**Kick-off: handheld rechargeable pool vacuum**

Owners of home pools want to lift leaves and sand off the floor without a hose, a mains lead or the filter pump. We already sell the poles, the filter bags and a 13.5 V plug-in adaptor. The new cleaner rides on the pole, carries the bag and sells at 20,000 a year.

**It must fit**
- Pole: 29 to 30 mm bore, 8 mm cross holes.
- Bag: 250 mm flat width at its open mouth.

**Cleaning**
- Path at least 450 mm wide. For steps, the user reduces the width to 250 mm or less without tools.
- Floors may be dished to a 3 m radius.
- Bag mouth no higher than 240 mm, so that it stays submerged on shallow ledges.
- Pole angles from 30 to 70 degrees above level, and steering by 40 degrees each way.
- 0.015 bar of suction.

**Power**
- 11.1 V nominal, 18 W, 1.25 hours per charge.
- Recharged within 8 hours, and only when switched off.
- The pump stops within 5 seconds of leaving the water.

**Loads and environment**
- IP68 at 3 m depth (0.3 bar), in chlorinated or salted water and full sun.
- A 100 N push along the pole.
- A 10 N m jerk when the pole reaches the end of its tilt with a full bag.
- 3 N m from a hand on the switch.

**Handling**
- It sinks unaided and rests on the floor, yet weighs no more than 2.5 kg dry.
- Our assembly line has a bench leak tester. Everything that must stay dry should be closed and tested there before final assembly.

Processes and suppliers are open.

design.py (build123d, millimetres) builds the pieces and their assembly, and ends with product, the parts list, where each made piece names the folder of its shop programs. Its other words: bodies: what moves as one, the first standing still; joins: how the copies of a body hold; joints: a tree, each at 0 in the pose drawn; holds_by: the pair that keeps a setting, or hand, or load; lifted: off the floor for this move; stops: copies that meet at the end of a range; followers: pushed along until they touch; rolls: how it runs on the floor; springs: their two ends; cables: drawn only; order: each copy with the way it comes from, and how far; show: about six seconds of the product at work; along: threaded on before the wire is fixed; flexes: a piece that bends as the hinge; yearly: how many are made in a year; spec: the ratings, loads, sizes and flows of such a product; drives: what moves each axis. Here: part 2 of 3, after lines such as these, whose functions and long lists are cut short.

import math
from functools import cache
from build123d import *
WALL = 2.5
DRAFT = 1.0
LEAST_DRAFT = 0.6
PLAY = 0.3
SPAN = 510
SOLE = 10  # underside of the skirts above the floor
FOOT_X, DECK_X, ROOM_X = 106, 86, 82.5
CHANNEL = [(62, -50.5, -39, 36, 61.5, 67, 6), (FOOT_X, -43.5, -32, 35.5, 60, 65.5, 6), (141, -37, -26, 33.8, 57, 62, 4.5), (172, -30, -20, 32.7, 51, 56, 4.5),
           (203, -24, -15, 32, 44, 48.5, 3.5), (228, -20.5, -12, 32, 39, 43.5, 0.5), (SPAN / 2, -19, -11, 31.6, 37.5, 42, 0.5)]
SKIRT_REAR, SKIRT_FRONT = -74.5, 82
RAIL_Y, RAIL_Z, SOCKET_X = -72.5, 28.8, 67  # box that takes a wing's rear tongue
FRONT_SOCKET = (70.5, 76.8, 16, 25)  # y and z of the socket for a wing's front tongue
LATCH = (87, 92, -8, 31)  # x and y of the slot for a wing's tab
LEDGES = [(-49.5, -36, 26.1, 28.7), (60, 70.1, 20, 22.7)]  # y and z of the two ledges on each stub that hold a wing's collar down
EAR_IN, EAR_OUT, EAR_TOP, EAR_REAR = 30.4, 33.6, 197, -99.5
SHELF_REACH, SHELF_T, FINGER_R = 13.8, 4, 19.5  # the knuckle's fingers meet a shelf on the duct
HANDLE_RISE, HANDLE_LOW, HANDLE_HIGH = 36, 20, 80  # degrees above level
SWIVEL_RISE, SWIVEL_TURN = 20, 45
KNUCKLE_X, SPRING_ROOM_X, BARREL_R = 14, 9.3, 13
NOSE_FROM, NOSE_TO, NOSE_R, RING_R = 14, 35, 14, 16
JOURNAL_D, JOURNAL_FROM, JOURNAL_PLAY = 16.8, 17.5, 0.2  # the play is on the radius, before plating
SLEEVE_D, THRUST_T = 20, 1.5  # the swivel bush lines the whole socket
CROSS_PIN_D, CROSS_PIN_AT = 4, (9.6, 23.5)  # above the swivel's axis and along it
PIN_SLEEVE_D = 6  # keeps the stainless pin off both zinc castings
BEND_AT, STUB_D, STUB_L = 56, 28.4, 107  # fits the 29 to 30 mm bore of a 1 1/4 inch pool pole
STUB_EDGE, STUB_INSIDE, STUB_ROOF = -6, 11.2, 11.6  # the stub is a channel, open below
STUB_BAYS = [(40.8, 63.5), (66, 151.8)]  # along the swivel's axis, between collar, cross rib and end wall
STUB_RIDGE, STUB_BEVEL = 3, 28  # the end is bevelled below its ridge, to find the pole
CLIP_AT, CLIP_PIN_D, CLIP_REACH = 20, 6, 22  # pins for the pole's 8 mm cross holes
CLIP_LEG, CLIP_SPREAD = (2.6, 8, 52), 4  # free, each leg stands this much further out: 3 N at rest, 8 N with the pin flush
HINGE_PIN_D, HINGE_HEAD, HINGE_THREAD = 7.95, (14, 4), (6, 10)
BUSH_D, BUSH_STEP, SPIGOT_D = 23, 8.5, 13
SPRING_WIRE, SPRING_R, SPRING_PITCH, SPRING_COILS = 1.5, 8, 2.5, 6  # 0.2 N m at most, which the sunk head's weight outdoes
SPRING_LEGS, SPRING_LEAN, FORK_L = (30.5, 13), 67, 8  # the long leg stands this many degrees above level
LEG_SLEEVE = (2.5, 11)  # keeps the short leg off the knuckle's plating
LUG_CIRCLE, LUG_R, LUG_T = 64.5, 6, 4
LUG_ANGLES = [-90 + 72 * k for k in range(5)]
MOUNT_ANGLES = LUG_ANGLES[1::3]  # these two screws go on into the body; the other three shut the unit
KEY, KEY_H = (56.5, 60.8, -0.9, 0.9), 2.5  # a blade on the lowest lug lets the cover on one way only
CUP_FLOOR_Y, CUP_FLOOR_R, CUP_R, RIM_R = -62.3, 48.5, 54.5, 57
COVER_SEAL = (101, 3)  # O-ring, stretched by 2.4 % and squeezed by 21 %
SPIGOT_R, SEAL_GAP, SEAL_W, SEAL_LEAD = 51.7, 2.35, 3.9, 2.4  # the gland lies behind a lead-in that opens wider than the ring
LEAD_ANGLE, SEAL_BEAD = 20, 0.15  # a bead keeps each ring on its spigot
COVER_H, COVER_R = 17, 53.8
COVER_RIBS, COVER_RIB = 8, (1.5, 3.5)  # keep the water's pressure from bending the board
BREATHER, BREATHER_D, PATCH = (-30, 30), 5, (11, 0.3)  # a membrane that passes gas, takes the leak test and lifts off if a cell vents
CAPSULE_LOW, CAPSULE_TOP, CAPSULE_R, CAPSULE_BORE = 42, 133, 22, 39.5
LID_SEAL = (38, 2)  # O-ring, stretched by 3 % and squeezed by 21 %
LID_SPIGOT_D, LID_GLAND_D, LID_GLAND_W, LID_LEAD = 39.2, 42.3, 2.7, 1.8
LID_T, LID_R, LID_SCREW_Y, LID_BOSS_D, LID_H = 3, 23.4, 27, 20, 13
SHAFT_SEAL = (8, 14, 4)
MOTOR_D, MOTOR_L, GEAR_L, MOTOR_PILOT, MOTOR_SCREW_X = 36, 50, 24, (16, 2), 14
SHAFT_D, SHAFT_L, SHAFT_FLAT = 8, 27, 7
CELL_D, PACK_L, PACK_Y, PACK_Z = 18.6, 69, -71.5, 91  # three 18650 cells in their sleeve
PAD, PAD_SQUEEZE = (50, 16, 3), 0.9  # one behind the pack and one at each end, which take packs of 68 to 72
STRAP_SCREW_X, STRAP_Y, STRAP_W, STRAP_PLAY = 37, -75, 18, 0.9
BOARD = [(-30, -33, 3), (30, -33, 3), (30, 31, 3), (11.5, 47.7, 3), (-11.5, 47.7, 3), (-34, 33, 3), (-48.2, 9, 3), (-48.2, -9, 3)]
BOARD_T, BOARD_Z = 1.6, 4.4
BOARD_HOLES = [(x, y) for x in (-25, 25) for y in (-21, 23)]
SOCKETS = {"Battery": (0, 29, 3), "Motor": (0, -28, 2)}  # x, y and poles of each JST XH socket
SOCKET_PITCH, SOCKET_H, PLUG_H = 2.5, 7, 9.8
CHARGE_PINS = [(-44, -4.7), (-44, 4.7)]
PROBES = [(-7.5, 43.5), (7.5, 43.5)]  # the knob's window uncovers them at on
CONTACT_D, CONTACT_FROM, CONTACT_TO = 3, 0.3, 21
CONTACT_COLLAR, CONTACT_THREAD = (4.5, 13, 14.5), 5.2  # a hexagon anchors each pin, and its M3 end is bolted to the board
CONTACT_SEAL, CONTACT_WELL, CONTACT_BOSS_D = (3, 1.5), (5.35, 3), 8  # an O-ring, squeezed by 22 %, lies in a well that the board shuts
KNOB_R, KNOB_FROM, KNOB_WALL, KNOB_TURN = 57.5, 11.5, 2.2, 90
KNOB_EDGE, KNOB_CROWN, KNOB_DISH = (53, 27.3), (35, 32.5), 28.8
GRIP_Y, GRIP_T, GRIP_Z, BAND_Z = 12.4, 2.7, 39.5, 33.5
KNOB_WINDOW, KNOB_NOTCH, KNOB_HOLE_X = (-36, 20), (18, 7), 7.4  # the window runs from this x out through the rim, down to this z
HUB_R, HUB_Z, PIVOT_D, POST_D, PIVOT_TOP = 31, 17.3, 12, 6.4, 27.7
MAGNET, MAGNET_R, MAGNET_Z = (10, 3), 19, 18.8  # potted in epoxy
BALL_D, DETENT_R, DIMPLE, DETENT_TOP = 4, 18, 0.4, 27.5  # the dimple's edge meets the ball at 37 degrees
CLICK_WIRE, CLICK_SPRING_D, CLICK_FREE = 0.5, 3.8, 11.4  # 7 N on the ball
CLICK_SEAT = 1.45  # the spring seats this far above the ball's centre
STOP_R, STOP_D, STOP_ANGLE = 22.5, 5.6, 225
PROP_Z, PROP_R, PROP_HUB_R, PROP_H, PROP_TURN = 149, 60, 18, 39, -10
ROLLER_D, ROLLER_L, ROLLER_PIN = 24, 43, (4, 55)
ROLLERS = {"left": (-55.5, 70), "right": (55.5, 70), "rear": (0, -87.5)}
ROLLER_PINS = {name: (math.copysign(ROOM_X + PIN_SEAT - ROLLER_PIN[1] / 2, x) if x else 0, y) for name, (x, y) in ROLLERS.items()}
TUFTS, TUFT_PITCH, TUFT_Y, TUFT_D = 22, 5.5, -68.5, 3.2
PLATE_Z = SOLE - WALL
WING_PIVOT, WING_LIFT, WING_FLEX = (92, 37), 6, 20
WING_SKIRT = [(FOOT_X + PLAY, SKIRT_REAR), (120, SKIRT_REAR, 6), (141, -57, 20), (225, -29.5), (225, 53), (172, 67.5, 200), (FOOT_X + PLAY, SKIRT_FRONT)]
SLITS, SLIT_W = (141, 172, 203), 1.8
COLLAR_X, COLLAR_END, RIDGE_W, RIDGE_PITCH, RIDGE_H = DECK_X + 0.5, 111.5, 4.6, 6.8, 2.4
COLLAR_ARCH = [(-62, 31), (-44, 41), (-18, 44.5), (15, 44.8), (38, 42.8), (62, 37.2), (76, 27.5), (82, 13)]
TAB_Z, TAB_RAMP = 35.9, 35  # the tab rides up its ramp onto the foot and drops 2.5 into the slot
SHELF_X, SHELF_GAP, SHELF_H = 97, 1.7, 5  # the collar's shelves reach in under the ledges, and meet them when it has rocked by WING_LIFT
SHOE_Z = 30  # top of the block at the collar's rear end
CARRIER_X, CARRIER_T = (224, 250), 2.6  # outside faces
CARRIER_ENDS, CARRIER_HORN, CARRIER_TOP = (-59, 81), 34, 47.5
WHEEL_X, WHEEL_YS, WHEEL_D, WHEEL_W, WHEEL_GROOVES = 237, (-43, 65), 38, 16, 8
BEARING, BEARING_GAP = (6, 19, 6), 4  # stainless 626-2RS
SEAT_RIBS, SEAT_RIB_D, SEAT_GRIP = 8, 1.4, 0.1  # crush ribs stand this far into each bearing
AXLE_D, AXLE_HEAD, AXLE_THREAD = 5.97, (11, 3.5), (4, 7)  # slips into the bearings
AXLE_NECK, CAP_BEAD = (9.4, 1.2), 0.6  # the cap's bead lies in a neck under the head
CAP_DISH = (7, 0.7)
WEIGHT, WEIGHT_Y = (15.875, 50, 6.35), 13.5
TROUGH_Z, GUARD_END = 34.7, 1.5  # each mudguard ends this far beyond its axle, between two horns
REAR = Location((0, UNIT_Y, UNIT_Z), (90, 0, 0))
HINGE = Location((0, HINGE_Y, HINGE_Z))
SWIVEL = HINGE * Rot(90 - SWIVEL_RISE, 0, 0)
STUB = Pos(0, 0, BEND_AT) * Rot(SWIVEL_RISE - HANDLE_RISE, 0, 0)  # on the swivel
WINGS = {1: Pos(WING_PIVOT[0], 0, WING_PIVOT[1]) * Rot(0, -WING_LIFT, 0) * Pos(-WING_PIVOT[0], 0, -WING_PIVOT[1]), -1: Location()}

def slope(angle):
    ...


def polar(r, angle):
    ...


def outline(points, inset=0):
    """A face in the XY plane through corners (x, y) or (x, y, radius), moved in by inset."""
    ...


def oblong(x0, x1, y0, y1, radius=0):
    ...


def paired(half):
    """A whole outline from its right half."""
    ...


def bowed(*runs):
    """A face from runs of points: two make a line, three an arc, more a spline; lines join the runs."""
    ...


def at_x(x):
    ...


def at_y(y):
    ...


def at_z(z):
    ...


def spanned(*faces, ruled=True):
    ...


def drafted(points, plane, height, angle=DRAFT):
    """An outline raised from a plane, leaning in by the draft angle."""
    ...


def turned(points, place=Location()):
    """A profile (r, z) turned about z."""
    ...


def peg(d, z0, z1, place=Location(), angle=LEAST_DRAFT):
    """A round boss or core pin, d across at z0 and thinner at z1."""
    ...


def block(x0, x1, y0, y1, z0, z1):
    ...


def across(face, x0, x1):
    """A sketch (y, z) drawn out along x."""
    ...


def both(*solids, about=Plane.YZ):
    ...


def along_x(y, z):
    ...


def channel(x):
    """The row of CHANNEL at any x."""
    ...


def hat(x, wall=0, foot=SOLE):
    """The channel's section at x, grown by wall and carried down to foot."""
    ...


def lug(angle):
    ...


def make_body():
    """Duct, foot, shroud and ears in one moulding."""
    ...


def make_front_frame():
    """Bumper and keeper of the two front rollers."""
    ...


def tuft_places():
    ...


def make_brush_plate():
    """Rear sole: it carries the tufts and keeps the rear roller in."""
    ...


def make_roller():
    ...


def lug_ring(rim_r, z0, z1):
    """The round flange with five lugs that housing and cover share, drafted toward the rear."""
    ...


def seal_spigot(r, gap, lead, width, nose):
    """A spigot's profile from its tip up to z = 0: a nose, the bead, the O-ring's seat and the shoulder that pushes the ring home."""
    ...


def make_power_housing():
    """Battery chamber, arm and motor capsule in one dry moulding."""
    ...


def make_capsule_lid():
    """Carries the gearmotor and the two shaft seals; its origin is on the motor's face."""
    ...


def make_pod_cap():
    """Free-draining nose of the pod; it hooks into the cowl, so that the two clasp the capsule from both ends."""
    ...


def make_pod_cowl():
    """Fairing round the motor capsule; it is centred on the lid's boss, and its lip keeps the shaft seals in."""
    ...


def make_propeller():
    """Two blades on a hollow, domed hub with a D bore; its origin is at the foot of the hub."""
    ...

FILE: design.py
@cache
def make_battery_strap():
    """A hat over the battery and its pad; z is its height above the bosses."""
    inner, top = 1.5 * CELL_D + STRAP_PLAY, STRAP_Y - PACK_Y + CELL_D + PAD[2] - PAD_SQUEEZE
    half = [(inner + 0.3, 0), (STRAP_SCREW_X + 4.5, 0), (STRAP_SCREW_X + 4.5, 2.2), (inner + 2.5, 2.2, 1), (inner + 2.2, top + 2.2, 3)]
    with BuildPart() as strap:
        section = [(-inner, top, 1), (inner, top, 1), *half, *((-p[0], *p[1:]) for p in half[::-1])]
        extrude(at_y(STRAP_W / 2) * outline(section), STRAP_W)
        add(drafted(oblong(-45, 45, -STRAP_W / 2 + 0.05, STRAP_W / 2 - 0.05), at_z(0), 25, LEAST_DRAFT), mode=Mode.INTERSECT)
        with Locations(*((x, 0, 2.2) for x in (-STRAP_SCREW_X, STRAP_SCREW_X))):
            Hole(1.6, 2.2)
    return strap.part


@cache
def make_battery_pad():
    with BuildPart() as pad:
        extrude(outline(oblong(-PAD[0] / 2, PAD[0] / 2, -PAD[1] / 2, PAD[1] / 2, 2)), PAD[2])
    return pad.part


@cache
def make_contact():
    """Charging pin or water probe: a round tip, a collar in the cover's boss and a threaded end."""
    r, (flats, low, high) = CONTACT_D / 2, CONTACT_COLLAR
    with BuildPart() as contact:
        revolve(Plane.XZ * outline([(0, CONTACT_FROM), (r - 0.4, CONTACT_FROM), (r, CONTACT_FROM + 0.4), (r, CONTACT_TO, 0.8), (0, CONTACT_TO)]), Axis.Z)
        with BuildSketch(at_z(low)):
            RegularPolygon(flats / 2, 6, major_radius=False)
        extrude(amount=high - low)
    return contact.part


def key_slot():
    return Rot(0, 0, LUG_ANGLES[0]) * spanned(at_z(0) * outline(oblong(*KEY), -PLAY - 0.1), at_z(KEY_H + PLAY) * outline(oblong(*KEY), -PLAY))


def detents():
    return [Pos(*polar(DETENT_R, a), COVER_H + BALL_D / 2 - DIMPLE) for a in (0, -KNOB_TURN)]


@cache
def make_rear_cover(pockets=True):
    """Smoked lid of the battery chamber; it carries the board inside and the knob outside."""
    inside, board_top = COVER_H - WALL, BOARD_Z + BOARD_T
    with BuildPart() as cover:
        add(lug_ring(RIM_R, 0, LUG_T))
        spigot = seal_spigot(SPIGOT_R, SEAL_GAP, SEAL_LEAD, SEAL_W, 2.7)
        revolve(Plane.XZ * outline([(0, spigot[0][1]), *spigot, (COVER_R, COVER_H, 2.5), (0, COVER_H)]), Axis.Z)
        revolve(Plane.XZ * outline([(0, -10), (SPIGOT_R - 1.7, -10), (SPIGOT_R - 1.85, 0), (SPIGOT_R - 2.05, inside, 1), (0, inside)]), Axis.Z, mode=Mode.SUBTRACT)
        add([*(peg(4, LUG_T, 0, lug(a)) for a in LUG_ANGLES), key_slot(), peg(BREATHER_D, inside, COVER_H, Pos(*BREATHER))], mode=Mode.SUBTRACT)
        for x, y in BOARD_HOLES:
            add(peg(6.6, inside + 0.5, board_top, Pos(x, y)))
            add(peg(2.45, board_top, inside + 0.7, Pos(x, y), 0.5), mode=Mode.SUBTRACT)
        # ribs from a ring in the middle to the wall
        rib = drafted(oblong(3.8, SPIGOT_R - 1.2, -COVER_RIB[0] / 2, COVER_RIB[0] / 2), at_z(inside + 0.2), -COVER_RIB[1] - 0.2)
        add([Rot(0, 0, 360 * (k + 0.5) / COVER_RIBS) * rib for k in range(COVER_RIBS)])
        add(turned([(3.1, inside + 0.2), (3.2, inside - COVER_RIB[1] - 0.2), (4.6, inside - COVER_RIB[1] - 0.2), (4.7, inside + 0.2)]))
        # journal, blind post, cored stop peg and click dimples for the knob
        journal, top, stop = PIVOT_D / 2, HUB_Z + WALL, Pos(*polar(STOP_R, STOP_ANGLE))
        add(turned([(journal - 1.5, COVER_H - 0.5), (journal, COVER_H - 0.5), (journal, top - 0.4), (journal - 0.4, top), (journal - 1.4, top)]))
        add([peg(POST_D, COVER_H - 0.5, PIVOT_TOP), peg(STOP_D, COVER_H - 0.5, top, stop, 0)])
        add([peg(2.45, PIVOT_TOP, PIVOT_TOP - 9.8, angle=0.5), peg(2, top, COVER_H, stop)], mode=Mode.SUBTRACT)
        add([place * Solid.make_sphere(BALL_D / 2) for place in detents()], mode=Mode.SUBTRACT)
        # bosses round the four pins, each with the well for its O-ring
        r, deep = CONTACT_WELL[0] / 2, board_top + CONTACT_WELL[1]
        well = [(0, board_top), (r + 1.1 * slope(LEAD_ANGLE), board_top), (r + 0.02, board_top + 1.1), (r - 0.02, deep), (0, deep)]
        for x, y in CHARGE_PINS + PROBES:
            add(peg(CONTACT_BOSS_D, inside + 0.5, board_top, Pos(x, y)))
            add(turned(well, Pos(x, y)), mode=Mode.SUBTRACT)
        if pockets:
            add([Pos(x, y) * make_contact() for x, y in CHARGE_PINS + PROBES], mode=Mode.SUBTRACT)
    return cover.part


def socket_place(name):
    return Pos(*SOCKETS[name][:2], BOARD_Z) * Rot(180, 0, 0)


def pole_xs(name):
    poles = SOCKETS[name][2]
    return [(k - (poles - 1) / 2) * SOCKET_PITCH for k in range(poles)]


@cache
def make_control_board():
    with BuildPart() as board:
        extrude(outline(BOARD), BOARD_T)
        with Locations(*((x, y, BOARD_T) for x, y in BOARD_HOLES + CHARGE_PINS + PROBES)):
            Hole(1.6, BOARD_T)
        with Locations(*((x + u, y, BOARD_T) for name, (x, y, _) in SOCKETS.items() for u in pole_xs(name))):
            Hole(0.5, BOARD_T)
    return board.part


def knob_shell(inset):
    """The knob's dished dome with the smooth band between its grips, or the room under it."""
    (edge_r, edge_z), (crown_r, crown_z), low = KNOB_EDGE, KNOB_CROWN, KNOB_FROM - bool(inset)
    edge, crown = (edge_r - inset / 3, edge_z - inset), (crown_r, crown_z - inset)
    dish = bowed([(0, low)], [(KNOB_R - inset, low)], [(KNOB_R - 0.3 - inset, 23.6 - inset / 3), (KNOB_R - 1.5 - inset * 0.7, 26 - inset * 0.7), edge],
                 [edge, (44, 30.3 - inset), crown], [crown, (18, KNOB_DISH + 1 - inset), (2, KNOB_DISH - inset)], [(0, KNOB_DISH - inset)])
    over_band = bowed([(0, BAND_Z - inset)], [(r, BAND_Z - inset - (BAND_Z - edge_z - 0.4) * (r * r - 4) / edge_r ** 2) for r in (2, 15, 30, 45, 60)],
                      [(60, 45)], [(0, 45)])
    dish, over_band = (Solid.revolve(Plane.YZ * face, 360, Axis.Z) for face in (dish, over_band))
    lane = drafted(oblong(-70, 70, -GRIP_Y, GRIP_Y), at_z(0), 50, LEAST_DRAFT * inset)
    return dish + (lane & block(-38, 38, -20, 20, 20, 40)) - (over_band & lane)


def knob_notch():
    return drafted(oblong(50, 60, -KNOB_NOTCH[0] / 2, KNOB_NOTCH[0] / 2), at_z(KNOB_FROM - 1), KNOB_NOTCH[1] + 1)


def knob_window():
    return drafted(oblong(-KNOB_R - 5, KNOB_WINDOW[0], -GRIP_Y + 1.5, GRIP_Y - 1.5, 1.5), at_z(35), KNOB_WINDOW[1] - 35)


@cache
def make_knob():
    """Switch knob: two grips, a window that uncovers the charging pins at off and probes and lamps at on, a drain notch and two vent holes."""
    reach = math.sqrt((KNOB_R - 2.6) ** 2 - GRIP_Y ** 2)
    with BuildPart() as knob:
        add(knob_shell(0))
        blade = Solid.extrude(at_y(GRIP_Y + 2) * bowed([(reach, 26.8), (0, GRIP_Z), (-reach, 26.8)], [(-reach, 24.4), (reach, 24.4)]), (0, -4, 0))
        add(both(blade & drafted(oblong(-60, 60, GRIP_Y - GRIP_T / 2, GRIP_Y + GRIP_T / 2), at_z(24), GRIP_Z - 23), about=Plane.XZ))
        add(knob_shell(KNOB_WALL), mode=Mode.SUBTRACT)
        # posts that shut magnet and click spring in, and the ring that is welded to the hub; its energy director is left off
        ring = turned([(HUB_R - 2.6, HUB_Z + WALL), (HUB_R - 1, HUB_Z + WALL), (HUB_R - 0.85, 30), (HUB_R - 2.75, 30)])
        add([ring, peg(3, BAND_Z - 2, MAGNET_Z + MAGNET[1] + 0.2, Pos(-MAGNET_R, 0))])
        r, pilot = CLICK_SPRING_D / 2, CLICK_SPRING_D / 2 - CLICK_WIRE - 0.15
        add(turned([(0, BAND_Z - 2), (r + 0.06, BAND_Z - 2), (r, DETENT_TOP), (pilot, DETENT_TOP),
                    (pilot - 0.5, DETENT_TOP - 1.5), (0, DETENT_TOP - 1.5)], Pos(DETENT_R, 0)))
        add([knob_window(), knob_notch()], mode=Mode.SUBTRACT)
        add(both(peg(2, 35, 29, Pos(KNOB_HOLE_X, 0))), mode=Mode.SUBTRACT)
    return knob.part


@cache
def make_knob_hub():
    """Turns on the cover's pivot under a screwed washer, with the magnet, the click ball's bore and the slot that limits the turn."""
    top, bore, neck, end = HUB_Z + WALL, PIVOT_D / 2 + 0.15, POST_D / 2 + 0.1, PIVOT_TOP - 0.15
    turret = [(bore + 2.2, top), (bore + 2.1, top + 1.2), (bore, end - 2.4), (bore - 0.15, end), (neck, end), (neck + 0.05, end - 2.4), (bore - 0.03, top + 0.3)]
    r, mouth = BALL_D / 2 + 0.15, DETENT_TOP + 1.8
    with BuildPart() as hub:
        revolve(Plane.XZ * outline([(bore + 0.4, HUB_Z), (HUB_R, HUB_Z), (HUB_R, top), (HUB_R - 2.8, top), (HUB_R - 2.9, top + 1.6),
                                    (HUB_R - 4.2, top + 1.6), (HUB_R - 4.3, top), *turret, (bore + 0.04, HUB_Z + 0.4)]), Axis.Z)
        add([peg(MAGNET[0] + 3.4, top, MAGNET_Z + MAGNET[1] + 1, Pos(-MAGNET_R, 0), DRAFT), peg(BALL_D + 4, top, mouth, Pos(DETENT_R, 0))])
        add(peg(MAGNET[0] + 0.3, MAGNET_Z + MAGNET[1] + 1, MAGNET_Z, Pos(-MAGNET_R, 0), 0.5), mode=Mode.SUBTRACT)
        # ball and spring drop in from outside, before the knob goes on
        add(turned([(0, HUB_Z), (r, HUB_Z), (r + 0.12, mouth - 0.6), (r + 0.7, mouth), (0, mouth)], Pos(DETENT_R, 0)), mode=Mode.SUBTRACT)
        with BuildSketch(at_z(HUB_Z)):
            SlotArc(Edge.make_three_point_arc(*(polar(STOP_R, STOP_ANGLE + a) for a in (0.4, KNOB_TURN / 2, KNOB_TURN - 0.4))), STOP_D + 0.5)
        extrude(amount=WALL, mode=Mode.SUBTRACT)
    return hub.part


@cache
def make_click_spring():
    with BuildPart() as spring:
        revolve(Plane.XZ * outline(oblong(CLICK_SPRING_D / 2 - CLICK_WIRE, CLICK_SPRING_D / 2, 0, DETENT_TOP - COVER_H - BALL_D / 2 + DIMPLE - CLICK_SEAT)), Axis.Z)
    return spring.part


# ---------------------------------------------------------------- handle
def spring_room():
    """The knuckle's pocket for the torsion spring, open to the front and the top."""
    floor = -SPRING_R - LEG_SLEEVE[0] / 2
    return spanned(*(at_z(z) * outline(oblong(-SPRING_ROOM_X - more, SPRING_ROOM_X + more, floor - more, 25)) for z, more in ((NOSE_FROM, 0), (-25, 0.8))))


def swivel_socket():
    """The seat of the swivel bush; it is open to the spring's pocket, so that the plating reaches it and water leaves it."""
    r, floor = SLEEVE_D / 2, JOURNAL_FROM - 0.5
    return turned([(0, NOSE_FROM), (r - 1.9, NOSE_FROM), (r - 1.8, floor), (r - (NOSE_TO - floor) * slope(DRAFT), floor, 0.4),
                   (r, NOSE_TO - 0.5), (r + 0.5, NOSE_TO), (0, NOSE_TO)])


@cache
def make_knuckle(machined=True):
    """Between the ears; x is the hinge's axis and z the swivel's."""
    level = Rot(SWIVEL_RISE - 90, 0, 0) * Location(Plane.YZ)  # sketches here run forward and up
    up, down = HANDLE_HIGH - HANDLE_RISE, HANDLE_LOW - HANDLE_RISE

    def finger(angle, side):
        root = math.degrees(math.asin((SHELF_T / 2 + 0.1) / 11)), math.degrees(math.asin((SHELF_T / 2 + 0.1) / FINGER_R))
        return [polar(11, angle + side * root[0]), (*polar(FINGER_R, angle + side * root[1]), 0.6),
                (*polar(FINGER_R, angle + side * 22), 2), polar(11, angle + side * 60)]

    apron, web, tab = [(-35, -10.6, 1), (-10.5, -10.6), (-10.5, -7.4), (-35, -7.4, 1)], oblong(-29, -8, -9, 0), [(-30.7, -11.9), (-26, -13.6),
                                                                                                                 (-15, -13, 0.8), (-15, -9), (-30.7, -9)]
    with BuildPart() as knuckle:
        add(both(drafted([(-BARREL_R, NOSE_FROM + 3, 2), (-BARREL_R, -BARREL_R, BARREL_R - 0.5), (BARREL_R, -BARREL_R, BARREL_R - 0.5), (BARREL_R, NOSE_FROM + 3, 2)],
                         at_x(0), KNUCKLE_X)))
        add(both(*(drafted(finger(angle, side), Plane(level), KNUCKLE_X) for angle, side in ((up, 1), (down, -1)))))
        add(both(*(drafted(points, Plane(level), half) for points, half in ((apron, 25), (web, 1.3), (tab, 2.5)))))
        revolve(Plane.XZ * outline([(0, NOSE_FROM), (NOSE_R - 1.5, NOSE_FROM), (NOSE_R - 0.2, NOSE_FROM + 4), (NOSE_R - 0.2, NOSE_TO - 7),
                                    (RING_R - 0.2, NOSE_TO - 4, 1), (RING_R - 0.2, NOSE_TO - 0.5), (RING_R - 1, NOSE_TO), (0, NOSE_TO)]), Axis.Z)
        add(both(peg(PIN_SLEEVE_D + 4.4, 0, KNUCKLE_X, along_x(*CROSS_PIN_AT), DRAFT)))
        relief = [(-12.9, 11, 0.4), (-11.3, 11, 0.4), (-11.6, 16.5), (-14.2, 22), (-14.2, 26), (-17, 26), (-13.1, 14.6)]
        add([spring_room(), swivel_socket(), *both(drafted(relief, at_x(1.3), 24, -LEAST_DRAFT))], mode=Mode.SUBTRACT)
        if machined:
            add([peg(d, -KNUCKLE_X, KNUCKLE_X, along_x(*at), 0) for d, at in ((SPIGOT_D, (0, 0)), (PIN_SLEEVE_D, CROSS_PIN_AT))], mode=Mode.SUBTRACT)
        else:
            add(both(peg(SPIGOT_D - 1, KNUCKLE_X, SPRING_ROOM_X - 0.5, along_x(0, 0), 2), peg(PIN_SLEEVE_D - 0.6, KNUCKLE_X, 7.5, along_x(*CROSS_PIN_AT), 2)),
                mode=Mode.SUBTRACT)
    return knuckle.part


def stub_bays():
    """The channel's hollow and all below its edges, on each side of the cross rib."""
    side = STUB_INSIDE
    section = bowed([(-20, STUB_EDGE)], [(-20, -20)], [(20, -20)], [(20, STUB_EDGE)], [(side + 0.25, STUB_EDGE)],
                    [(side - 0.15, 4), (0, STUB_ROOF), (0.15 - side, 4)], [(-side - 0.25, STUB_EDGE)])
    hollow = STUB * Solid.extrude(at_z(-30) * section, (0, 0, STUB_L + 40))

    def wall(z, lean):
        axis = (z - BEND_AT) * slope(HANDLE_RISE - SWIVEL_RISE)
        return [(axis + y, z + lean * y * slope(2 * DRAFT)) for y in (-60, 60)]

    return [hollow & across(outline(wall(z0, 1) + wall(z1, -1)[::-1]), -25, 25) for z0, z1 in STUB_BAYS]


def beyond_bevel():
    return STUB * across(outline([(STUB_RIDGE + y, STUB_L + y * slope(STUB_BEVEL)) for y in (-60, 20)] + [(STUB_RIDGE + 20, 200), (STUB_RIDGE - 60, 200)]), -60, 60)


def ridge_land():
    """The middle of the narrow flat on the stub's ridge, where the gate is trimmed off."""
    return (STUB * Pos(0, STUB_RIDGE, STUB_L)).position - Vector(0, 0, 0.35)


def clip_holes():
    r = CLIP_PIN_D / 2
    return both(turned([(0, STUB_INSIDE - 2), (r + 0.2, STUB_INSIDE - 2), (r + 0.4, STUB_D / 2 + 1), (r + 1.4, 40), (0, 40)], STUB * along_x(0, CLIP_AT)))


def journal_core():
    """Runs right through into the channel, which it drains."""
    return peg(8.8, JOURNAL_FROM, STUB_BAYS[0][0] + 1, angle=1.2)


@cache
def make_handle():
    """Pole stub with its collar and journal; z is the swivel's axis."""
    r, foot, (pin_y, pin_z) = JOURNAL_D / 2, NOSE_TO + THRUST_T + 0.1, CROSS_PIN_AT
    tip = r - (foot - JOURNAL_FROM) * slope(LEAST_DRAFT)
    with BuildPart() as handle:
        add(peg(STUB_D, -25, STUB_L, STUB, 0))
        split(bisect_by=at_z(foot + 1))
        split(bisect_by=at_z(ridge_land().Z), keep=Keep.BOTTOM)
        add([beyond_bevel(), *stub_bays(), STUB * block(-20, 20, -20, STUB_EDGE, -30, -5)], mode=Mode.SUBTRACT)
        revolve(Plane.XZ * outline([(0, JOURNAL_FROM), (tip - 0.6, JOURNAL_FROM), (tip, JOURNAL_FROM + 0.6), (r, foot),
                                    (RING_R - 0.2, foot + 0.15), (RING_R - 0.2, foot + 3.2, 0.8), (0, foot + 4)]), Axis.Z)
        add([journal_core(), *clip_holes()], mode=Mode.SUBTRACT)
        # the groove for the cross pin ends in two flats, which stop the swivel
        root, half = pin_y - PIN_SLEEVE_D / 2 - 0.12, PIN_SLEEVE_D / 2 + 0.15
        peak = root / math.cos(math.radians(SWIVEL_TURN))
        groove = [(-12, peak - 12 * slope(SWIVEL_TURN)), (0, peak, root), (12, peak - 12 * slope(SWIVEL_TURN)), (12, 12), (-12, 12)]
        flare = across(outline([(-5, pin_z - half + 0.3), (15, pin_z - half - 0.1), (15, pin_z + half + 0.1), (-5, pin_z + half - 0.3)]), -15, 15)
        add(drafted(groove, at_z(pin_z - 4), 8, 0) & flare, mode=Mode.SUBTRACT)
    return handle.part


def bush_window():
    """Lets the cross pin's sleeve through the swivel bush, which it keys."""
    y, z, half = CROSS_PIN_AT[0], CROSS_PIN_AT[1] - NOSE_TO, PIN_SLEEVE_D / 2 + 0.2
    return across(outline([(y - half, z - half), (40, z - half - 0.5), (40, z + half + 0.5), (y - half, z + half)]), -12, 12)


@cache
def make_swivel_bush():
    r, length, bore = SLEEVE_D / 2 + 0.02, NOSE_TO - JOURNAL_FROM, JOURNAL_D / 2 + JOURNAL_PLAY
    tip, narrow = r - length * slope(DRAFT), bore - (length + THRUST_T) * slope(LEAST_DRAFT)
    with BuildPart() as bush:
        revolve(Plane.XZ * outline([(narrow, -length), (tip - 0.35, -length), (tip, 0.5 - length), (r, 0), (RING_R - 0.6, 0),
                                    (RING_R - 0.6, THRUST_T), (bore + 0.4, THRUST_T), (bore, THRUST_T - 0.4)]), Axis.Z)
        add(bush_window(), mode=Mode.SUBTRACT)
    return bush.part


@cache
def make_hinge_bush():
    """Bearing and spacer between knuckle and ear; its spigot is the spring's arbor."""
    r, spigot, bore, length = BUSH_D / 2, SPIGOT_D / 2, HINGE_PIN_D / 2 + 0.15, EAR_IN - KNUCKLE_X - 0.4
    with BuildPart() as bush:
        revolve(Plane.XZ * outline([(bore + 0.15, -KNUCKLE_X + 0.5), (spigot - 0.6, -KNUCKLE_X + 0.5), (spigot - 0.15, -KNUCKLE_X + 1),
                                    (spigot - 0.01, -5), (spigot + 0.04, 0), (r, 0), (r - 0.09, BUSH_STEP), (r - 0.6, BUSH_STEP),
                                    (r - 0.68, length, 0.6), (r - 2.2, length), (r - 2.4, 2.2), (bore + 2.1, 2.2),
                                    (bore + 1.9, length), (bore + 0.5, length), (bore + 0.16, length - 0.4), (bore, 0)]), Axis.Z)
    return bush.part


def shoulder_pin(d, length, head, thread, key, neck):
    """A headed pin with a hexagon socket and a threaded end; z = 0 is under the head."""
    (head_d, head_h), (thread_d, thread_l) = head, thread
    under = [(head_d / 2, neck[1], 0.2), (neck[0] / 2, neck[1]), (neck[0] / 2, 0, 0.3)] if neck else [(head_d / 2, 0, 0.3)]
    with BuildPart() as pin:
        revolve(Plane.XZ * outline([(0, head_h), (head_d / 2, head_h, head_h * 0.45), *under, (d / 2, 0),
                                    (d / 2, -length + 0.3), (d / 2 - 0.3, -length), (thread_d / 2, -length),
                                    (thread_d / 2, -length - thread_l + 0.5), (thread_d / 2 - 0.5, -length - thread_l), (0, -length - thread_l)]), Axis.Z)
        with BuildSketch(at_z(head_h)):
            RegularPolygon(key / 2, 6, major_radius=False)
        extrude(amount=-key * 0.7, mode=Mode.SUBTRACT)
    return pin.part


HINGE_PIN = (HINGE_PIN_D, 2 * EAR_OUT + 0.2, HINGE_HEAD, HINGE_THREAD, 4, None)
AXLE = (AXLE_D, CARRIER_X[1] - CARRIER_X[0], AXLE_HEAD, AXLE_THREAD, 3, AXLE_NECK)


@cache
def make_hinge_pin():
    return shoulder_pin(*HINGE_PIN)


@cache
def make_axle():
    return shoulder_pin(*AXLE)


SPRING_WRAP = 360 * SPRING_COILS + SPRING_LEAN + SWIVEL_RISE
SPRING_W = SPRING_PITCH * SPRING_WRAP / 360


def spring_path():
    """From the tip of the leg on the duct, round the coils about z, to the tip of the leg in the knuckle."""
    coil = Edge.make_helix(SPRING_PITCH, SPRING_W, SPRING_R, center=(0, 0, -SPRING_W / 2))
    first, last = (Vector((coil % t).X, (coil % t).Y).normalized() for t in (0, 1))
    return [Edge.make_line(coil @ 0 - first * SPRING_LEGS[0], coil @ 0), coil, Edge.make_line(coil @ 1, coil @ 1 + last * SPRING_LEGS[1])]


@cache
def make_handle_spring():
    with BuildPart() as spring:
        path = Wire(spring_path())
        sweep(Face(Wire.make_circle(SPRING_WIRE / 2, Plane(path @ 0, z_dir=path % 0))), path, is_frenet=True)
    return spring.part


SPRING = HINGE * Rot(SPRING_LEAN - 90, 0, 0) * Location(Plane((0, 0, 0), x_dir=(0, 1, 0), z_dir=(-1, 0, 0)))


# ---------------------------------------------------------------- wings
def slice_x(x0, x1, z=SOLE, angle=LEAST_DRAFT):
    """All between two planes across the wing, which close in toward the top."""
    lean = slope(angle)
    return Solid.extrude(at_y(100) * outline([(x0 - z * lean, 0), (x1 + z * lean, 0), (x1 - (55 - z) * lean, 55), (x0 + (55 - z) * lean, 55)]), (0, -200, 0))


def collar_arch(x0, x1, drop):
    arch = [(y + drop * (10 - y) / 90, z - drop * (z > 20)) for y, z in COLLAR_ARCH]
    return across(bowed(arch, [(arch[-1][0] + 0.1, SOLE)], [(arch[0][0] - 0.4, SOLE)]), x0 - 1, x1 + 1) & slice_x(x0, x1)

def carrier_outline():
    rear, front = CARRIER_ENDS
    low = SOLE - 1.5
    return bowed([(rear + 11, low), (rear + 6.5, low + 1.5), (rear + 4, low + 6)], [(rear, CARRIER_HORN), (rear + 5, CARRIER_HORN + 5), (rear + 13, CARRIER_HORN + 8.4)],
                 [(rear + 13, CARRIER_HORN + 8.4), ((rear + front) / 2, CARRIER_TOP), (front - 13, CARRIER_HORN + 8.4)],
                 [(front - 13, CARRIER_HORN + 8.4), (front - 5, CARRIER_HORN + 5), (front, CARRIER_HORN)],
                 [(front - 4, low + 6), (front - 6.5, low + 1.5), (front - 11, low)],
                 [(front - 30, low)], [(front - 33, SOLE)], [(rear + 33, SOLE)], [(rear + 30, low)])


def carrier_slice():
    return slice_x(CARRIER_X[0], CARRIER_X[1] + 2, WHEEL_D / 2) & block(0, CARRIER_X[1], -100, 100, 0, 55)


def trough():
    """The hollow on top of the carrier; it dips between each mudguard and the channel's roof"""
    rear, front = WHEEL_YS
    section = bowed([(rear - GUARD_END - 0.3, 55)], [(rear - GUARD_END, 42), (rear + 12, 38.4), (rear + 21.4, 27)],
                    [(rear + 24.6, 27)], [(rear + 28.4, TROUGH_Z)], [(front - 24, TROUGH_Z)], [(front - 23.2, 29)],
                    [(front - 20.6, 29), (front - 12, 38.4), (front + GUARD_END, 42)], [(front + GUARD_END + 0.3, 55)])
    return across(section, *CARRIER_X) & slice_x(CARRIER_X[0] + CARRIER_T, CARRIER_X[1] - CARRIER_T, TROUGH_Z, -LEAST_DRAFT)


def wing_channel():
    return spanned(*(hat(x, 0, SOLE - 3) for x in (FOOT_X - 1, *(row[0] for row in CHANNEL[2:-1]), SPAN / 2 + 1)))


def collar_rooms():
    """The collar's seat on the body's stub, and the hollows of its shoe and its front end."""
    low = SOLE - 1
    hollows = [[(SKIRT_REAR + 3.4, low), (SKIRT_REAR + 3.8, SHOE_Z - 3.4, 4), (-60, SHOE_Z - 3.4), (-43, 35.4), (-28, 37.4), (-27, low)],
               [(48, low), (49, 33.4), (60, 31.8), (71.5, 23.8), (76.4, low)]]
    return [spanned(hat(COLLAR_X - 1, WALL + 0.5, low), hat(FOOT_X + PLAY, WALL + 0.3, low)), block(COLLAR_X - 1, FOOT_X + PLAY, -90, 95, low, SOLE + WALL + PLAY),
            *(across(outline(points), COLLAR_X, FOOT_X) & slice_x(COLLAR_X + 3, FOOT_X - 1) for points in hollows)]


def ledge_ways():
    """The ways along which the stub's ledges slide into the collar, over its shelves."""
    (y0, y1, rear, _), (y2, y3, front, _) = LEDGES
    sections = [[(y0 - 0.6, rear - SHELF_GAP), (y1 - 1, rear - SHELF_GAP), (y1 - 1, 36.9), (-43, 36.1), (y0 - 0.6, 32.4)],
                [(y2 + 2, front - SHELF_GAP), (y3 + 0.45, front - SHELF_GAP), (y3 + 0.45, 25.2), (y2 + 2, 31.1)]]
    return [drafted(section, at_x(COLLAR_X), FOOT_X + PLAY - COLLAR_X, LEAST_DRAFT) for section in sections]


def collar_shelves():
    shelves = [drafted(oblong(SHELF_X, FOOT_X + 1, y0, y1), at_z(z - SHELF_GAP + 0.4), -SHELF_H - 0.4) for y0, y1, z, _ in LEDGES]
    return [shelf - spanned(hat(COLLAR_X - 1, WALL + 0.5, SOLE - 1), hat(FOOT_X + 2, WALL + 0.3, SOLE - 1)) for shelf in shelves]


def wheel_wells():
    """Each is arched under its mudguard, and open to the top beyond it."""
    r, z = WHEEL_D / 2 + 1.2, WHEEL_D / 2
    gap = slice_x(CARRIER_X[0] + CARRIER_T, CARRIER_X[1] - CARRIER_T, z)

    def section(y, out):
        runs = [[(-r - 0.3, 0)], [(-r, z + 0.5), (-r * math.sqrt(0.5), z + r * math.sqrt(0.5)), (GUARD_END - 0.1, z + r)],
                [(GUARD_END, 42)], [(GUARD_END + 0.3, 55)], [(r, 55)], [(r + 0.6, 0)]]
        return bowed(*([(y + out * u, v) for u, v in run] for run in runs))

    return [across(section(y, out), *CARRIER_X) & gap for y, out in zip(WHEEL_YS, (-1, 1))]


def axle_holes():
    return [peg(AXLE_D + 0.03, CARRIER_X[0] - 0.5, SPAN / 2 + 1, along_x(y, WHEEL_D / 2), 0) for y in WHEEL_YS]


def wing_slits():
    def slit(x):
        roof, fall = channel(x)[2] - 0.8, channel(x)[5]
        return across(outline([(-90, 0), (-90, roof), (0, roof), (20, roof - fall), (95, roof - fall), (95, 0)]), x - 2, x + 2) & slice_x(x - SLIT_W / 2, x + SLIT_W / 2)

    return [slit(x) for x in SLITS]


@cache
def make_right_wing():
    """A soft channel with slit skirts, a ridged collar at its root and the wheel carrier at its tip."""
    inner, outer = CARRIER_X[0] + CARRIER_T, CARRIER_X[1] - CARRIER_T
    with BuildPart() as wing:
        loft([hat(x, WALL + 0.1) for x in (FOOT_X + PLAY, *(row[0] for row in CHANNEL[2:]))], ruled=True)
        extrude(at_z(SOLE) * outline(WING_SKIRT), WALL)
        # collar: three ridges and a lower band, and a shoe at the rear
        add(collar_arch(COLLAR_X - 1, COLLAR_END - 1, RIDGE_H))
        add([collar_arch(COLLAR_X + k * RIDGE_PITCH - (k == 0), COLLAR_X + k * RIDGE_PITCH + RIDGE_W, 0) for k in range(3)])
        add(collar_arch(FOOT_X + 1, COLLAR_END, RIDGE_H / 2))
        add(across(outline([(SKIRT_REAR + 0.1, SOLE), (SKIRT_REAR + 0.5, SHOE_Z, 7), (-42, SHOE_Z), (-42, SOLE)]), COLLAR_X, COLLAR_END + 1)
            & slice_x(COLLAR_X - 1, COLLAR_END + 0.5))
        split(bisect_by=at_x(COLLAR_X))
        # carrier: two arched plates with the trough and the mudguards between them
        add(across(carrier_outline(), CARRIER_X[0] - 1, CARRIER_X[1]) & carrier_slice())
        add([trough(), wing_channel(), *collar_rooms(), *wheel_wells(), *wing_slits()], mode=Mode.SUBTRACT)
        add(collar_shelves())
        add(ledge_ways(), mode=Mode.SUBTRACT)
        hub = (outer - inner - BEARING_GAP) / 2 - BEARING[2] - 0.1
        add([peg(9.8, x - way * 0.2, x + way * hub, along_x(y, WHEEL_D / 2), 5) for y in WHEEL_YS for x, way in ((inner, 1), (outer, -1))])
        add(axle_holes(), mode=Mode.SUBTRACT)
        # two tongues and the latch tab
        rear, low, high, tip = RAIL_Y + WALL + 0.5, SOLE + WALL + 1, RAIL_Z - WALL - 0.5, SOCKET_X + 1
        end = oblong(rear + 0.5, -52, low + (COLLAR_X - tip) * slope(WING_LIFT + 0.5), high - 0.3, 3.4)
        loft([at_x(COLLAR_X) * outline(oblong(rear, -51, low, high, 3.4)), at_x(tip) * outline(end)], ruled=True)
        add(spanned(at_x(tip) * outline(end, 2.6), at_x(COLLAR_X) * outline(end, 2.9)), mode=Mode.SUBTRACT)
        add(drafted(oblong(FRONT_SOCKET[0] + PLAY, FRONT_SOCKET[1] - PLAY, FRONT_SOCKET[2] + 0.9, FRONT_SOCKET[3] - PLAY), at_x(COLLAR_X), -6, 3))
        ramp = [(LATCH[0], TAB_Z + 4), (LATCH[0], TAB_Z + 2.6), (LATCH[0] + 2.6 / slope(TAB_RAMP), TAB_Z), (LATCH[1], TAB_Z), (LATCH[1], TAB_Z + 4)]
        tab = drafted(oblong(LATCH[0] + PLAY, LATCH[1] - PLAY, LATCH[2] + PLAY, LATCH[3] - PLAY), at_z(TAB_Z + 3.6), -4, 1)
        add(tab & Solid.extrude(at_y(LATCH[2]) * outline(ramp), (0, LATCH[3] - LATCH[2], 0)))
    return wing.part


@cache
def make_left_wing():
    with BuildPart() as wing:
        add(make_right_wing())
        mirror(about=Plane.YZ, mode=Mode.REPLACE)
    return wing.part


@cache
def make_weight():
    with BuildPart() as weight:
        Box(*WEIGHT, align=(Align.CENTER, Align.CENTER, Align.MIN))
    return weight.part


@cache
def make_weight_cover():
    """Shuts the weight into the carrier's trough."""
    x, y, high = (CARRIER_X[1] - CARRIER_X[0]) / 2 - CARRIER_T - 0.1, WEIGHT[1] / 2, WEIGHT[2] + 0.1
    with BuildPart() as cover:
        add(drafted(oblong(-x, x, -y - 2.2, y + 2.2, 1.5), at_z(0), high + 1.6))
        add(drafted(oblong(-WEIGHT[0] / 2 - 0.4, WEIGHT[0] / 2 + 0.4, -y - 0.5, y + 0.5), at_z(0), high), mode=Mode.SUBTRACT)
    return cover.part


@cache
def make_wheel():
    r, half, seat = WHEEL_D / 2, WHEEL_W / 2, BEARING[1] / 2 + 0.1
    with BuildPart() as wheel:
        # the sides are cored out
        revolve(Plane.XZ * outline([(8, 0), (r, 0), (r - 0.2, half, 1.2), (r - 3.4, half), (r - 3.6, 1.4), (seat + 3.6, 1.4), (seat + 3.4, half),
                                    (seat + 0.4, half), (seat + 0.02, half - 0.5), (seat - 0.02, BEARING_GAP / 2), (8.1, BEARING_GAP / 2)]), Axis.Z)
        add([Rot(0, 0, 360 * (k + 0.5) / WHEEL_GROOVES) * drafted(oblong(r - 0.6, r + 2, -0.6, 0.6), at_z(0), half, -DRAFT) for k in range(WHEEL_GROOVES)],
            mode=Mode.SUBTRACT)
        rib = turned([(0, 1), (SEAT_RIB_D / 2, 1), (SEAT_RIB_D / 2, half - 1.5), (0.2, half - 0.5), (0, half - 0.5)])
        add([Pos(*polar(BEARING[1] / 2 - SEAT_GRIP + SEAT_RIB_D / 2, 360 * k / SEAT_RIBS)) * rib for k in range(SEAT_RIBS)])
        mirror(about=Plane.XY)
    return wheel.part


@cache
def make_axle_cap():
    r, high, ledge = AXLE_HEAD[0] / 2, SPAN / 2 - CARRIER_X[1], AXLE_NECK[1] - 0.05
    with BuildPart() as cap:
        revolve(Plane.XZ * outline([(0, high - CAP_DISH[1]), (CAP_DISH[0] / 2 - 0.4, high - CAP_DISH[1]), (CAP_DISH[0] / 2, high), (r + 1.56, high, 0.9),
                                    (r + 1.66, 0), (r - 0.1, 0), (r - CAP_BEAD, 0.7), (r - CAP_BEAD, ledge),
                                    (r + 0.05, ledge), (r + 0.05, AXLE_HEAD[1], 1.2), (0, AXLE_HEAD[1])]), Axis.Z)
    return cap.part


# ---------------------------------------------------------------- bought parts
def round_part(points):
    with BuildPart() as part:
        revolve(Plane.XZ * outline(points), Axis.Z)
    return part.part


def make_screw(d, length, head_d, head_h, point):
    with BuildPart() as screw:
        add(turned([(0, head_h), (head_d * 0.32, head_h), (head_d / 2, head_h * 0.57), (head_d / 2, 0), (d / 2, 0),
                    (d / 2, point - length), (d * (0.1 if point > 1 else 0.38), -length), (0, -length)]))
        for turn in (0, 90):
            add(Rot(0, 0, turn) * Solid.extrude(at_y(0.35) * outline(paired([(0.4, head_h * 0.35), (head_d * 0.27, head_h)])), (0, -0.7, 0)), mode=Mode.SUBTRACT)
    return screw.part


def make_tapping_screw(d, length):
    return make_screw(d, length, 1.9 * d, 0.83 * d, 0.8 * d)


def make_washer(bore, outside, thickness):
    return round_part(oblong(bore / 2, outside / 2, 0, thickness))


def make_nut(d, flats, hexagon, height=0):
    """A plain nut, or a lock nut with its collar up to height."""
    with BuildPart() as nut:
        with BuildSketch():
            RegularPolygon(flats / 2, 6, major_radius=False)
        extrude(amount=hexagon)
        if height:
            add(peg(0.94 * flats, hexagon, height, angle=16))
        Hole(d / 2)
    return nut.part


def make_dowel(d, length):
    return round_part([(0, 0), (d / 2 - 0.4, 0), (d / 2, 0.4), (d / 2, length - 0.4), (d / 2 - 0.4, length), (0, length)])


def make_grooved_pin(d, length):
    return round_part([(0, 0), (d / 2 - 0.4, 0), (d / 2, 0.8), (d / 2, length / 2), (d / 2 + 0.04, length - 0.4), (d / 2 - 0.4, length), (0, length)])


def make_pin_sleeve():
    """The grooved pin spreads it in the knuckle's bore; z = 0 is under its collar."""
    r, bore, length = PIN_SLEEVE_D / 2 + 0.01, CROSS_PIN_D / 2, 2 * KNUCKLE_X
    return round_part([(bore, -length), (r - 0.4, -length), (r, 0.6 - length), (r, 0), (r + 1.2, 0), (r + 1.2, 1), (bore + 0.4, 1), (bore, 0.6)])


def make_o_ring(bore, cord):
    with BuildPart() as ring:
        Torus((bore + cord) / 2, cord / 2)
    return ring.part


def make_ball():
    with BuildPart() as ball:
        Sphere(BALL_D / 2)
    return ball.part


def make_v_clip():
    """Springs its two pins out through the stub into the pole; its heels are drawn into the walls that they press on. Its origin is between the pins."""
    heel, (thick, wide, long) = STUB_INSIDE + 0.2, CLIP_LEG
    outer = [(heel, -4.5), (heel, 5, 20), (thick + 1.2, long, thick + 1)]
    inner = [(heel - thick, -4.5), (heel - thick, 4.8, 20 - thick), (1.55, long - thick, 1.2)]
    with BuildPart() as clip:
        extrude(at_y(wide / 2) * outline(outer + [(-p[0], *p[1:]) for p in outer[::-1] + inner] + inner[::-1]), wide)
        add(both(turned([(0, heel - 0.5), (CLIP_PIN_D / 2, heel - 0.5), (CLIP_PIN_D / 2, CLIP_REACH, 1.2), (0, CLIP_REACH)], along_x(0, 0))))
    return clip.part


def make_shaft_seal():
    bore, outside, width = SHAFT_SEAL[0] / 2, SHAFT_SEAL[1] / 2, SHAFT_SEAL[2]
    return round_part([(bore + 0.3, 0), (outside - 0.3, 0), (outside + 0.05, 0.4), (outside + 0.05, width), (outside - 0.9, width),
                       (outside - 0.9, 1.3), (bore + 1.2, 1.3), (bore + 1.2, width - 0.5), (bore + 0.4, width - 0.5), (bore - 0.15, width - 1.3)])


def make_tuft():
    return round_part([(0, 5), (TUFT_D / 2 - 0.02, 5), (TUFT_D / 2 + 0.03, 0), (2.3, -PLATE_Z, 0.8), (0, -PLATE_Z)])


def make_gearmotor():
    """Can motor with a one-stage planetary head; its origin is on the mounting face."""
    r, end, (pilot, nose) = MOTOR_D / 2, -GEAR_L - MOTOR_L, MOTOR_PILOT
    with BuildPart() as motor:
        add(turned([(SHAFT_D / 2 + 0.03, nose), (pilot / 2, nose), (pilot / 2, 0), (r, 0, 0.5), (r, -GEAR_L + 0.5),
                    (r - 0.6, -GEAR_L), (r - 0.1, -GEAR_L - 0.5), (r - 0.1, end, 1.5), (6.5, end), (6.5, end - 4, 1),
                    (0, end - 4), (0, -16.1), (10.1, -16.1), (10.1, -11.9), (SHAFT_D / 2 + 0.03, -11.9)]))
        add(both(block(11.7, 12.3, -2, 2, end - 6, end)))
        with Locations(*((x, 0, 0) for x in (-MOTOR_SCREW_X, MOTOR_SCREW_X))):
            Hole(1.5, 8)
    return motor.part


def make_output_shaft():
    with BuildPart() as shaft:
        add(turned([(0, -16), (10, -16), (10, -12), (SHAFT_D / 2, -12), (SHAFT_D / 2, SHAFT_L - 0.5),
                    (SHAFT_D / 2 - 0.5, SHAFT_L), (1.5, SHAFT_L), (1.5, SHAFT_L - 10), (0, SHAFT_L - 10)]))
        add(block(SHAFT_FLAT - SHAFT_D / 2, 5, -5, 5, PROP_Z - CAPSULE_TOP - 0.5, SHAFT_L), mode=Mode.SUBTRACT)
    return shaft.part


def make_battery():
    """Three cells side by side in a sleeve, with the protection board on their ends."""
    with BuildPart() as pack:
        with BuildSketch(at_y(PACK_L / 2)):
            with Locations(*((k * CELL_D, CELL_D / 2) for k in (-1, 0, 1))):
                Circle(CELL_D / 2)
            with Locations((0, CELL_D / 2)):
                Rectangle(2 * CELL_D, CELL_D - 3)
        extrude(amount=PACK_L)
    return pack.part


def make_socket(name):
    half = pole_xs(name)[-1] + 2.45
    with BuildPart() as socket:
        add(block(-half, half, -2.9, 2.9, 0, SOCKET_H))
        add([block(0.8 - half, half - 0.8, -2.1, 2.1, 2, SOCKET_H), block(1.9 - half, half - 1.9, 2, 3, 3, SOCKET_H)], mode=Mode.SUBTRACT)
        add([peg(0.9, 0, -3.4, Pos(x, 0), 0) for x in pole_xs(name)])
    return socket.part


def make_plug(name):
    half = pole_xs(name)[-1] + 1.67
    with BuildPart() as plug:
        add([block(-half, half, -2.12, 2.12, 2, PLUG_H), block(1.22 - half, half - 1.22, 2, 2.8, 3.5, PLUG_H),
             block(-half - 0.7, half + 0.7, -2.1, 2.1, PLUG_H - 1, PLUG_H)])
    return plug.part


# ---------------------------------------------------------------- places
LID = Pos(0, 0, CAPSULE_TOP)
STRAP = Location((0, STRAP_Y, PACK_Z), (90, 0, 0))
PACK = Location((0, PACK_Y, PACK_Z), (90, 0, 0))
ROLLER_PLACES = [Pos(x, 0) * along_x(y, ROLLER_D / 2) for x, y in ROLLERS.values()]
WHEELS = [WINGS[side] * Location((side * WHEEL_X, y, WHEEL_D / 2), (0, 90 * side, 0)) for side in (-1, 1) for y in WHEEL_YS]  # z points outward
WHEEL_NAMES = ["left rear wheel", "left front wheel", "right rear wheel", "right front wheel"]
BEARINGS = [wheel * Pos(0, 0, z) for wheel in WHEELS for z in (-BEARING_GAP / 2 - BEARING[2], BEARING_GAP / 2)]
WEIGHTS = [WINGS[side] * Pos(side * WHEEL_X, WEIGHT_Y, TROUGH_Z) for side in (-1, 1)]
BALL = REAR * detents()[0]
CONTACTS = [REAR * Pos(x, y) for x, y in CHARGE_PINS + PROBES]
PADS = [PACK * Pos(0, 0, CELL_D - PAD_SQUEEZE), *(PACK * Location((0, side * PACK_L / 2, CELL_D / 2), (-90 * side, 0, 0)) for side in (-1, 1))]
CROSS_PIN = SWIVEL * along_x(*CROSS_PIN_AT)
SHORT_LEG = SPRING * Location(Plane(spring_path()[2] @ 1, z_dir=-(spring_path()[2] % 1)))

if __name__ == "__main__":
    half_axle = AXLE[1] / 2
    small_screw, long_screw, lid_screw = make_tapping_screw(2.9, 9.5), make_tapping_screw(3.5, 25), make_tapping_screw(2.9, 13)
    m3_screw, seal_washer = make_screw(3, 10, 5.6, 2.4, 0.36), make_washer(3.05, 7.5, 1)
    inner_ring, outer_ring = round_part(oblong(3, 5.1, 0, 6)), round_part([(5.2, 0), (9.2, 0), (9.5, 0.3), (9.5, 5.7), (9.2, 6), (5.2, 6)])
    tuft, roller_pin, shaft_seal, short_screw = make_tuft(), make_dowel(*ROLLER_PIN), make_shaft_seal(), make_tapping_screw(3.5, 13)
    pin_ring, pin_washer, pin_nut = make_o_ring(*CONTACT_SEAL), make_washer(3.2, 7, 0.5), make_nut(3, 5.5, 2.4)
    axle_washer, axle_nut = make_washer(4.3, 9, 0.8), make_nut(4, 7, 3.2, 5)
    assembly = Compound(children=[
        Location() * make_body(),  # Body-1
        Location() * make_front_frame(),  # Front frame-1
        Location() * make_brush_plate(),  # Brush plate-1
        *[place * tuft for place in tuft_places()],  # Tuft
        *[place * make_roller() for place in ROLLER_PLACES],  # Roller
        *[Pos(x - ROLLER_PIN[1] / 2, 0) * along_x(y, ROLLER_D / 2) * roller_pin for x, y in ROLLER_PINS.values()],  # Roller pin
        Location() * make_power_housing(),  # Power housing-1
        LID * make_capsule_lid(),  # Capsule lid-1
        LID * Pos(0, 0, -LID_LEAD - LID_GLAND_W / 2) * make_o_ring(LID_SPIGOT_D - 0.4, LID_SEAL[1]),  # Lid O-ring-1
        *[LID * Pos(0, y, LID_T) * lid_screw for y in (-LID_SCREW_Y, LID_SCREW_Y)],  # Lid screw
        *[LID * Pos(0, 0, LID_H - k * SHAFT_SEAL[2]) * shaft_seal for k in (2, 1)],  # Shaft seal
        LID * make_gearmotor(),  # Gearmotor-1
        LID * Rot(0, 0, PROP_TURN) * make_output_shaft(),  # Output shaft-1
        *[LID * Pos(x, 0, LID_T) * seal_washer for x in (-MOTOR_SCREW_X, MOTOR_SCREW_X)],  # Sealing washer
        *[LID * Pos(x, 0, LID_T + 1) * m3_screw for x in (-MOTOR_SCREW_X, MOTOR_SCREW_X)],  # Motor screw
        Location() * make_pod_cap(),  # Pod cap-1
        Location() * make_pod_cowl(),  # Pod cowl-1
        Pos(0, 0, PROP_Z) * Rot(0, 0, PROP_TURN) * make_propeller(),  # Propeller-1
        LID * Pos(0, 0, SHAFT_L + 3) * m3_screw,  # Propeller screw-1
        PACK * make_battery(),  # Battery-1
        *[place * make_battery_pad() for place in PADS],  # Battery pad
        STRAP * make_battery_strap(),  # Battery strap-1
        *[STRAP * Pos(x, 0, 2.2) * small_screw for x in (-STRAP_SCREW_X, STRAP_SCREW_X)],  # Strap screw
        REAR * make_rear_cover(),  # Rear cover-1
        REAR * Pos(0, 0, -SEAL_LEAD - SEAL_W / 2) * make_o_ring(2 * SPIGOT_R - 0.6, COVER_SEAL[1]),  # Cover O-ring-1
        REAR * Pos(*BREATHER, COVER_H) * round_part(oblong(0, PATCH[0] / 2, 0, PATCH[1])),  # Breather-1
        *[place * make_contact() for place in CONTACTS[:2]],  # Charging pin
        *[place * make_contact() for place in CONTACTS[2:]],  # Water probe
        *[place * Pos(0, 0, BOARD_Z + BOARD_T + 2) * pin_ring for place in CONTACTS],  # Pin O-ring
        REAR * Pos(0, 0, BOARD_Z) * make_control_board(),  # Control board-1
        *[REAR * Location((x, y, BOARD_Z), (180, 0, 0)) * small_screw for x, y in BOARD_HOLES],  # Board screw
        *[place * Pos(0, 0, BOARD_Z - 0.5) * pin_washer for place in CONTACTS],  # Pin washer
        *[place * Pos(0, 0, BOARD_Z - 2.9) * pin_nut for place in CONTACTS],  # Pin nut
        REAR * socket_place("Battery") * make_socket("Battery"),  # Battery socket-1
        REAR * socket_place("Battery") * make_plug("Battery"),  # Battery plug-1
        REAR * socket_place("Motor") * make_socket("Motor"),  # Motor socket-1
        REAR * socket_place("Motor") * make_plug("Motor"),  # Motor plug-1
        *[REAR * lug(a) * Pos(0, 0, LUG_T) * short_screw for a in LUG_ANGLES if a not in MOUNT_ANGLES],  # Cover screw
        *[REAR * lug(a) * Pos(0, 0, LUG_T) * long_screw for a in MOUNT_ANGLES],  # Unit screw
        REAR * make_knob_hub(),  # Knob hub-1
        REAR * make_knob(),  # Knob-1
        REAR * Pos(-MAGNET_R, 0, MAGNET_Z) * round_part([(0, 0), (4.8, 0), (5, 0.2), (5, 2.8), (4.8, 3), (0, 3)]),  # Magnet-1
        BALL * make_ball(),  # Click ball-1
        BALL * Pos(0, 0, CLICK_SEAT) * make_click_spring(),  # Click spring-1
        REAR * Pos(0, 0, PIVOT_TOP) * make_washer(3.2, PIVOT_D, 0.8),  # Knob washer-1
        REAR * Pos(0, 0, PIVOT_TOP + 0.8) * small_screw,  # Knob screw-1
        SWIVEL * make_knuckle(),  # Knuckle-1
        *[HINGE * Rot(0, 90 * side, 0) * Pos(0, 0, KNUCKLE_X) * make_hinge_bush() for side in (-1, 1)],  # Hinge bush
        SPRING * make_handle_spring(),  # Handle spring-1
        SHORT_LEG * make_washer(SPRING_WIRE, *LEG_SLEEVE),  # Leg sleeve-1
        HINGE * Rot(0, -90, 0) * Pos(0, 0, EAR_OUT) * make_hinge_pin(),  # Hinge pin-1
        HINGE * Rot(0, 90, 0) * Pos(0, 0, EAR_OUT + 0.2) * make_washer(6.4, 12, 1.6),  # Hinge washer-1
        HINGE * Rot(0, 90, 0) * Pos(0, 0, EAR_OUT + 1.8) * make_nut(6, 10, 5.2, 7),  # Hinge nut-1
        SWIVEL * Pos(0, 0, NOSE_TO) * make_swivel_bush(),  # Swivel bush-1
        CROSS_PIN * Pos(0, 0, KNUCKLE_X) * make_pin_sleeve(),  # Pin sleeve-1
        CROSS_PIN * Pos(0, 0, -KNUCKLE_X) * make_grooved_pin(CROSS_PIN_D, 2 * KNUCKLE_X),  # Swivel pin-1
        SWIVEL * make_handle(),  # Handle-1
        SWIVEL * STUB * Pos(0, 0, CLIP_AT) * make_v_clip(),  # V-clip-1
        WINGS[-1] * make_left_wing(),  # Left wing-1
        WINGS[1] * make_right_wing(),  # Right wing-1
        *[place * make_weight() for place in WEIGHTS],  # Weight
        *[place * make_weight_cover() for place in WEIGHTS],  # Weight cover
        *[place * make_wheel() for place in WHEELS],  # Wheel
        *[place * inner_ring for place in BEARINGS],  # Bearing inner ring
        *[place * outer_ring for place in BEARINGS],  # Bearing outer ring
        *[place * Pos(0, 0, half_axle) * make_axle() for place in WHEELS],  # Axle
        *[place * Pos(0, 0, half_axle) * make_axle_cap() for place in WHEELS],  # Axle cap
        *[place * Location((0, 0, -half_axle), (180, 0, 0)) * axle_washer for place in WHEELS],  # Axle washer
        *[place * Location((0, 0, -half_axle - 0.8), (180, 0, 0)) * axle_nut for place in WHEELS],  # Axle nut
    ])


def copies(name, count, first=1):
    return [f"{name}-{k}" for k in range(first, first + count)]


def made(name, material, finish, **more):
    return {name: {"folder": name.lower().replace(" ", "_"), "material": material, "finish": finish, **more}}


def bought(name, what, finish="stainless steel", **more):
    return {name: {"bought": what, "finish": finish, **more}}


def stainless(name, what, **more):
    return bought(name, what, material="stainless steel 316", **more)


def spot(place):
    return [round(v, 3) for v in place.position]


def way(place, sign=1):
    return [round(sign * v, 5) for v in place.z_axis.direction]


def put(names, direction=None, travel=30):
    step = {"put": [names] if isinstance(names, str) else names}
    return {**step, "from": direction, "travel": travel} if direction else step


def lead(*through, d=1.5, colour="red"):
    return {"d": d, "finish": f"{colour} plastic", "through": [["frame", *point] for point in through]}


def pole(name, k):
    """Where a wire leaves a plug, and its way into it."""
    return [spot(REAR * socket_place(name) * Pos(pole_xs(name)[k], 0, PLUG_H)), [0, -1, 0]]


def stowed(loop, side):
    """One wire of a lead, in its loop behind the battery."""
    return [[[x, y + side * 0.8, z], heading] for x, y, z, heading in loop]


def rolled(distance):
    return {"roll": distance, **{name: -round(math.degrees(2 * distance / WHEEL_D)) for name in WHEEL_NAMES[2:]}}
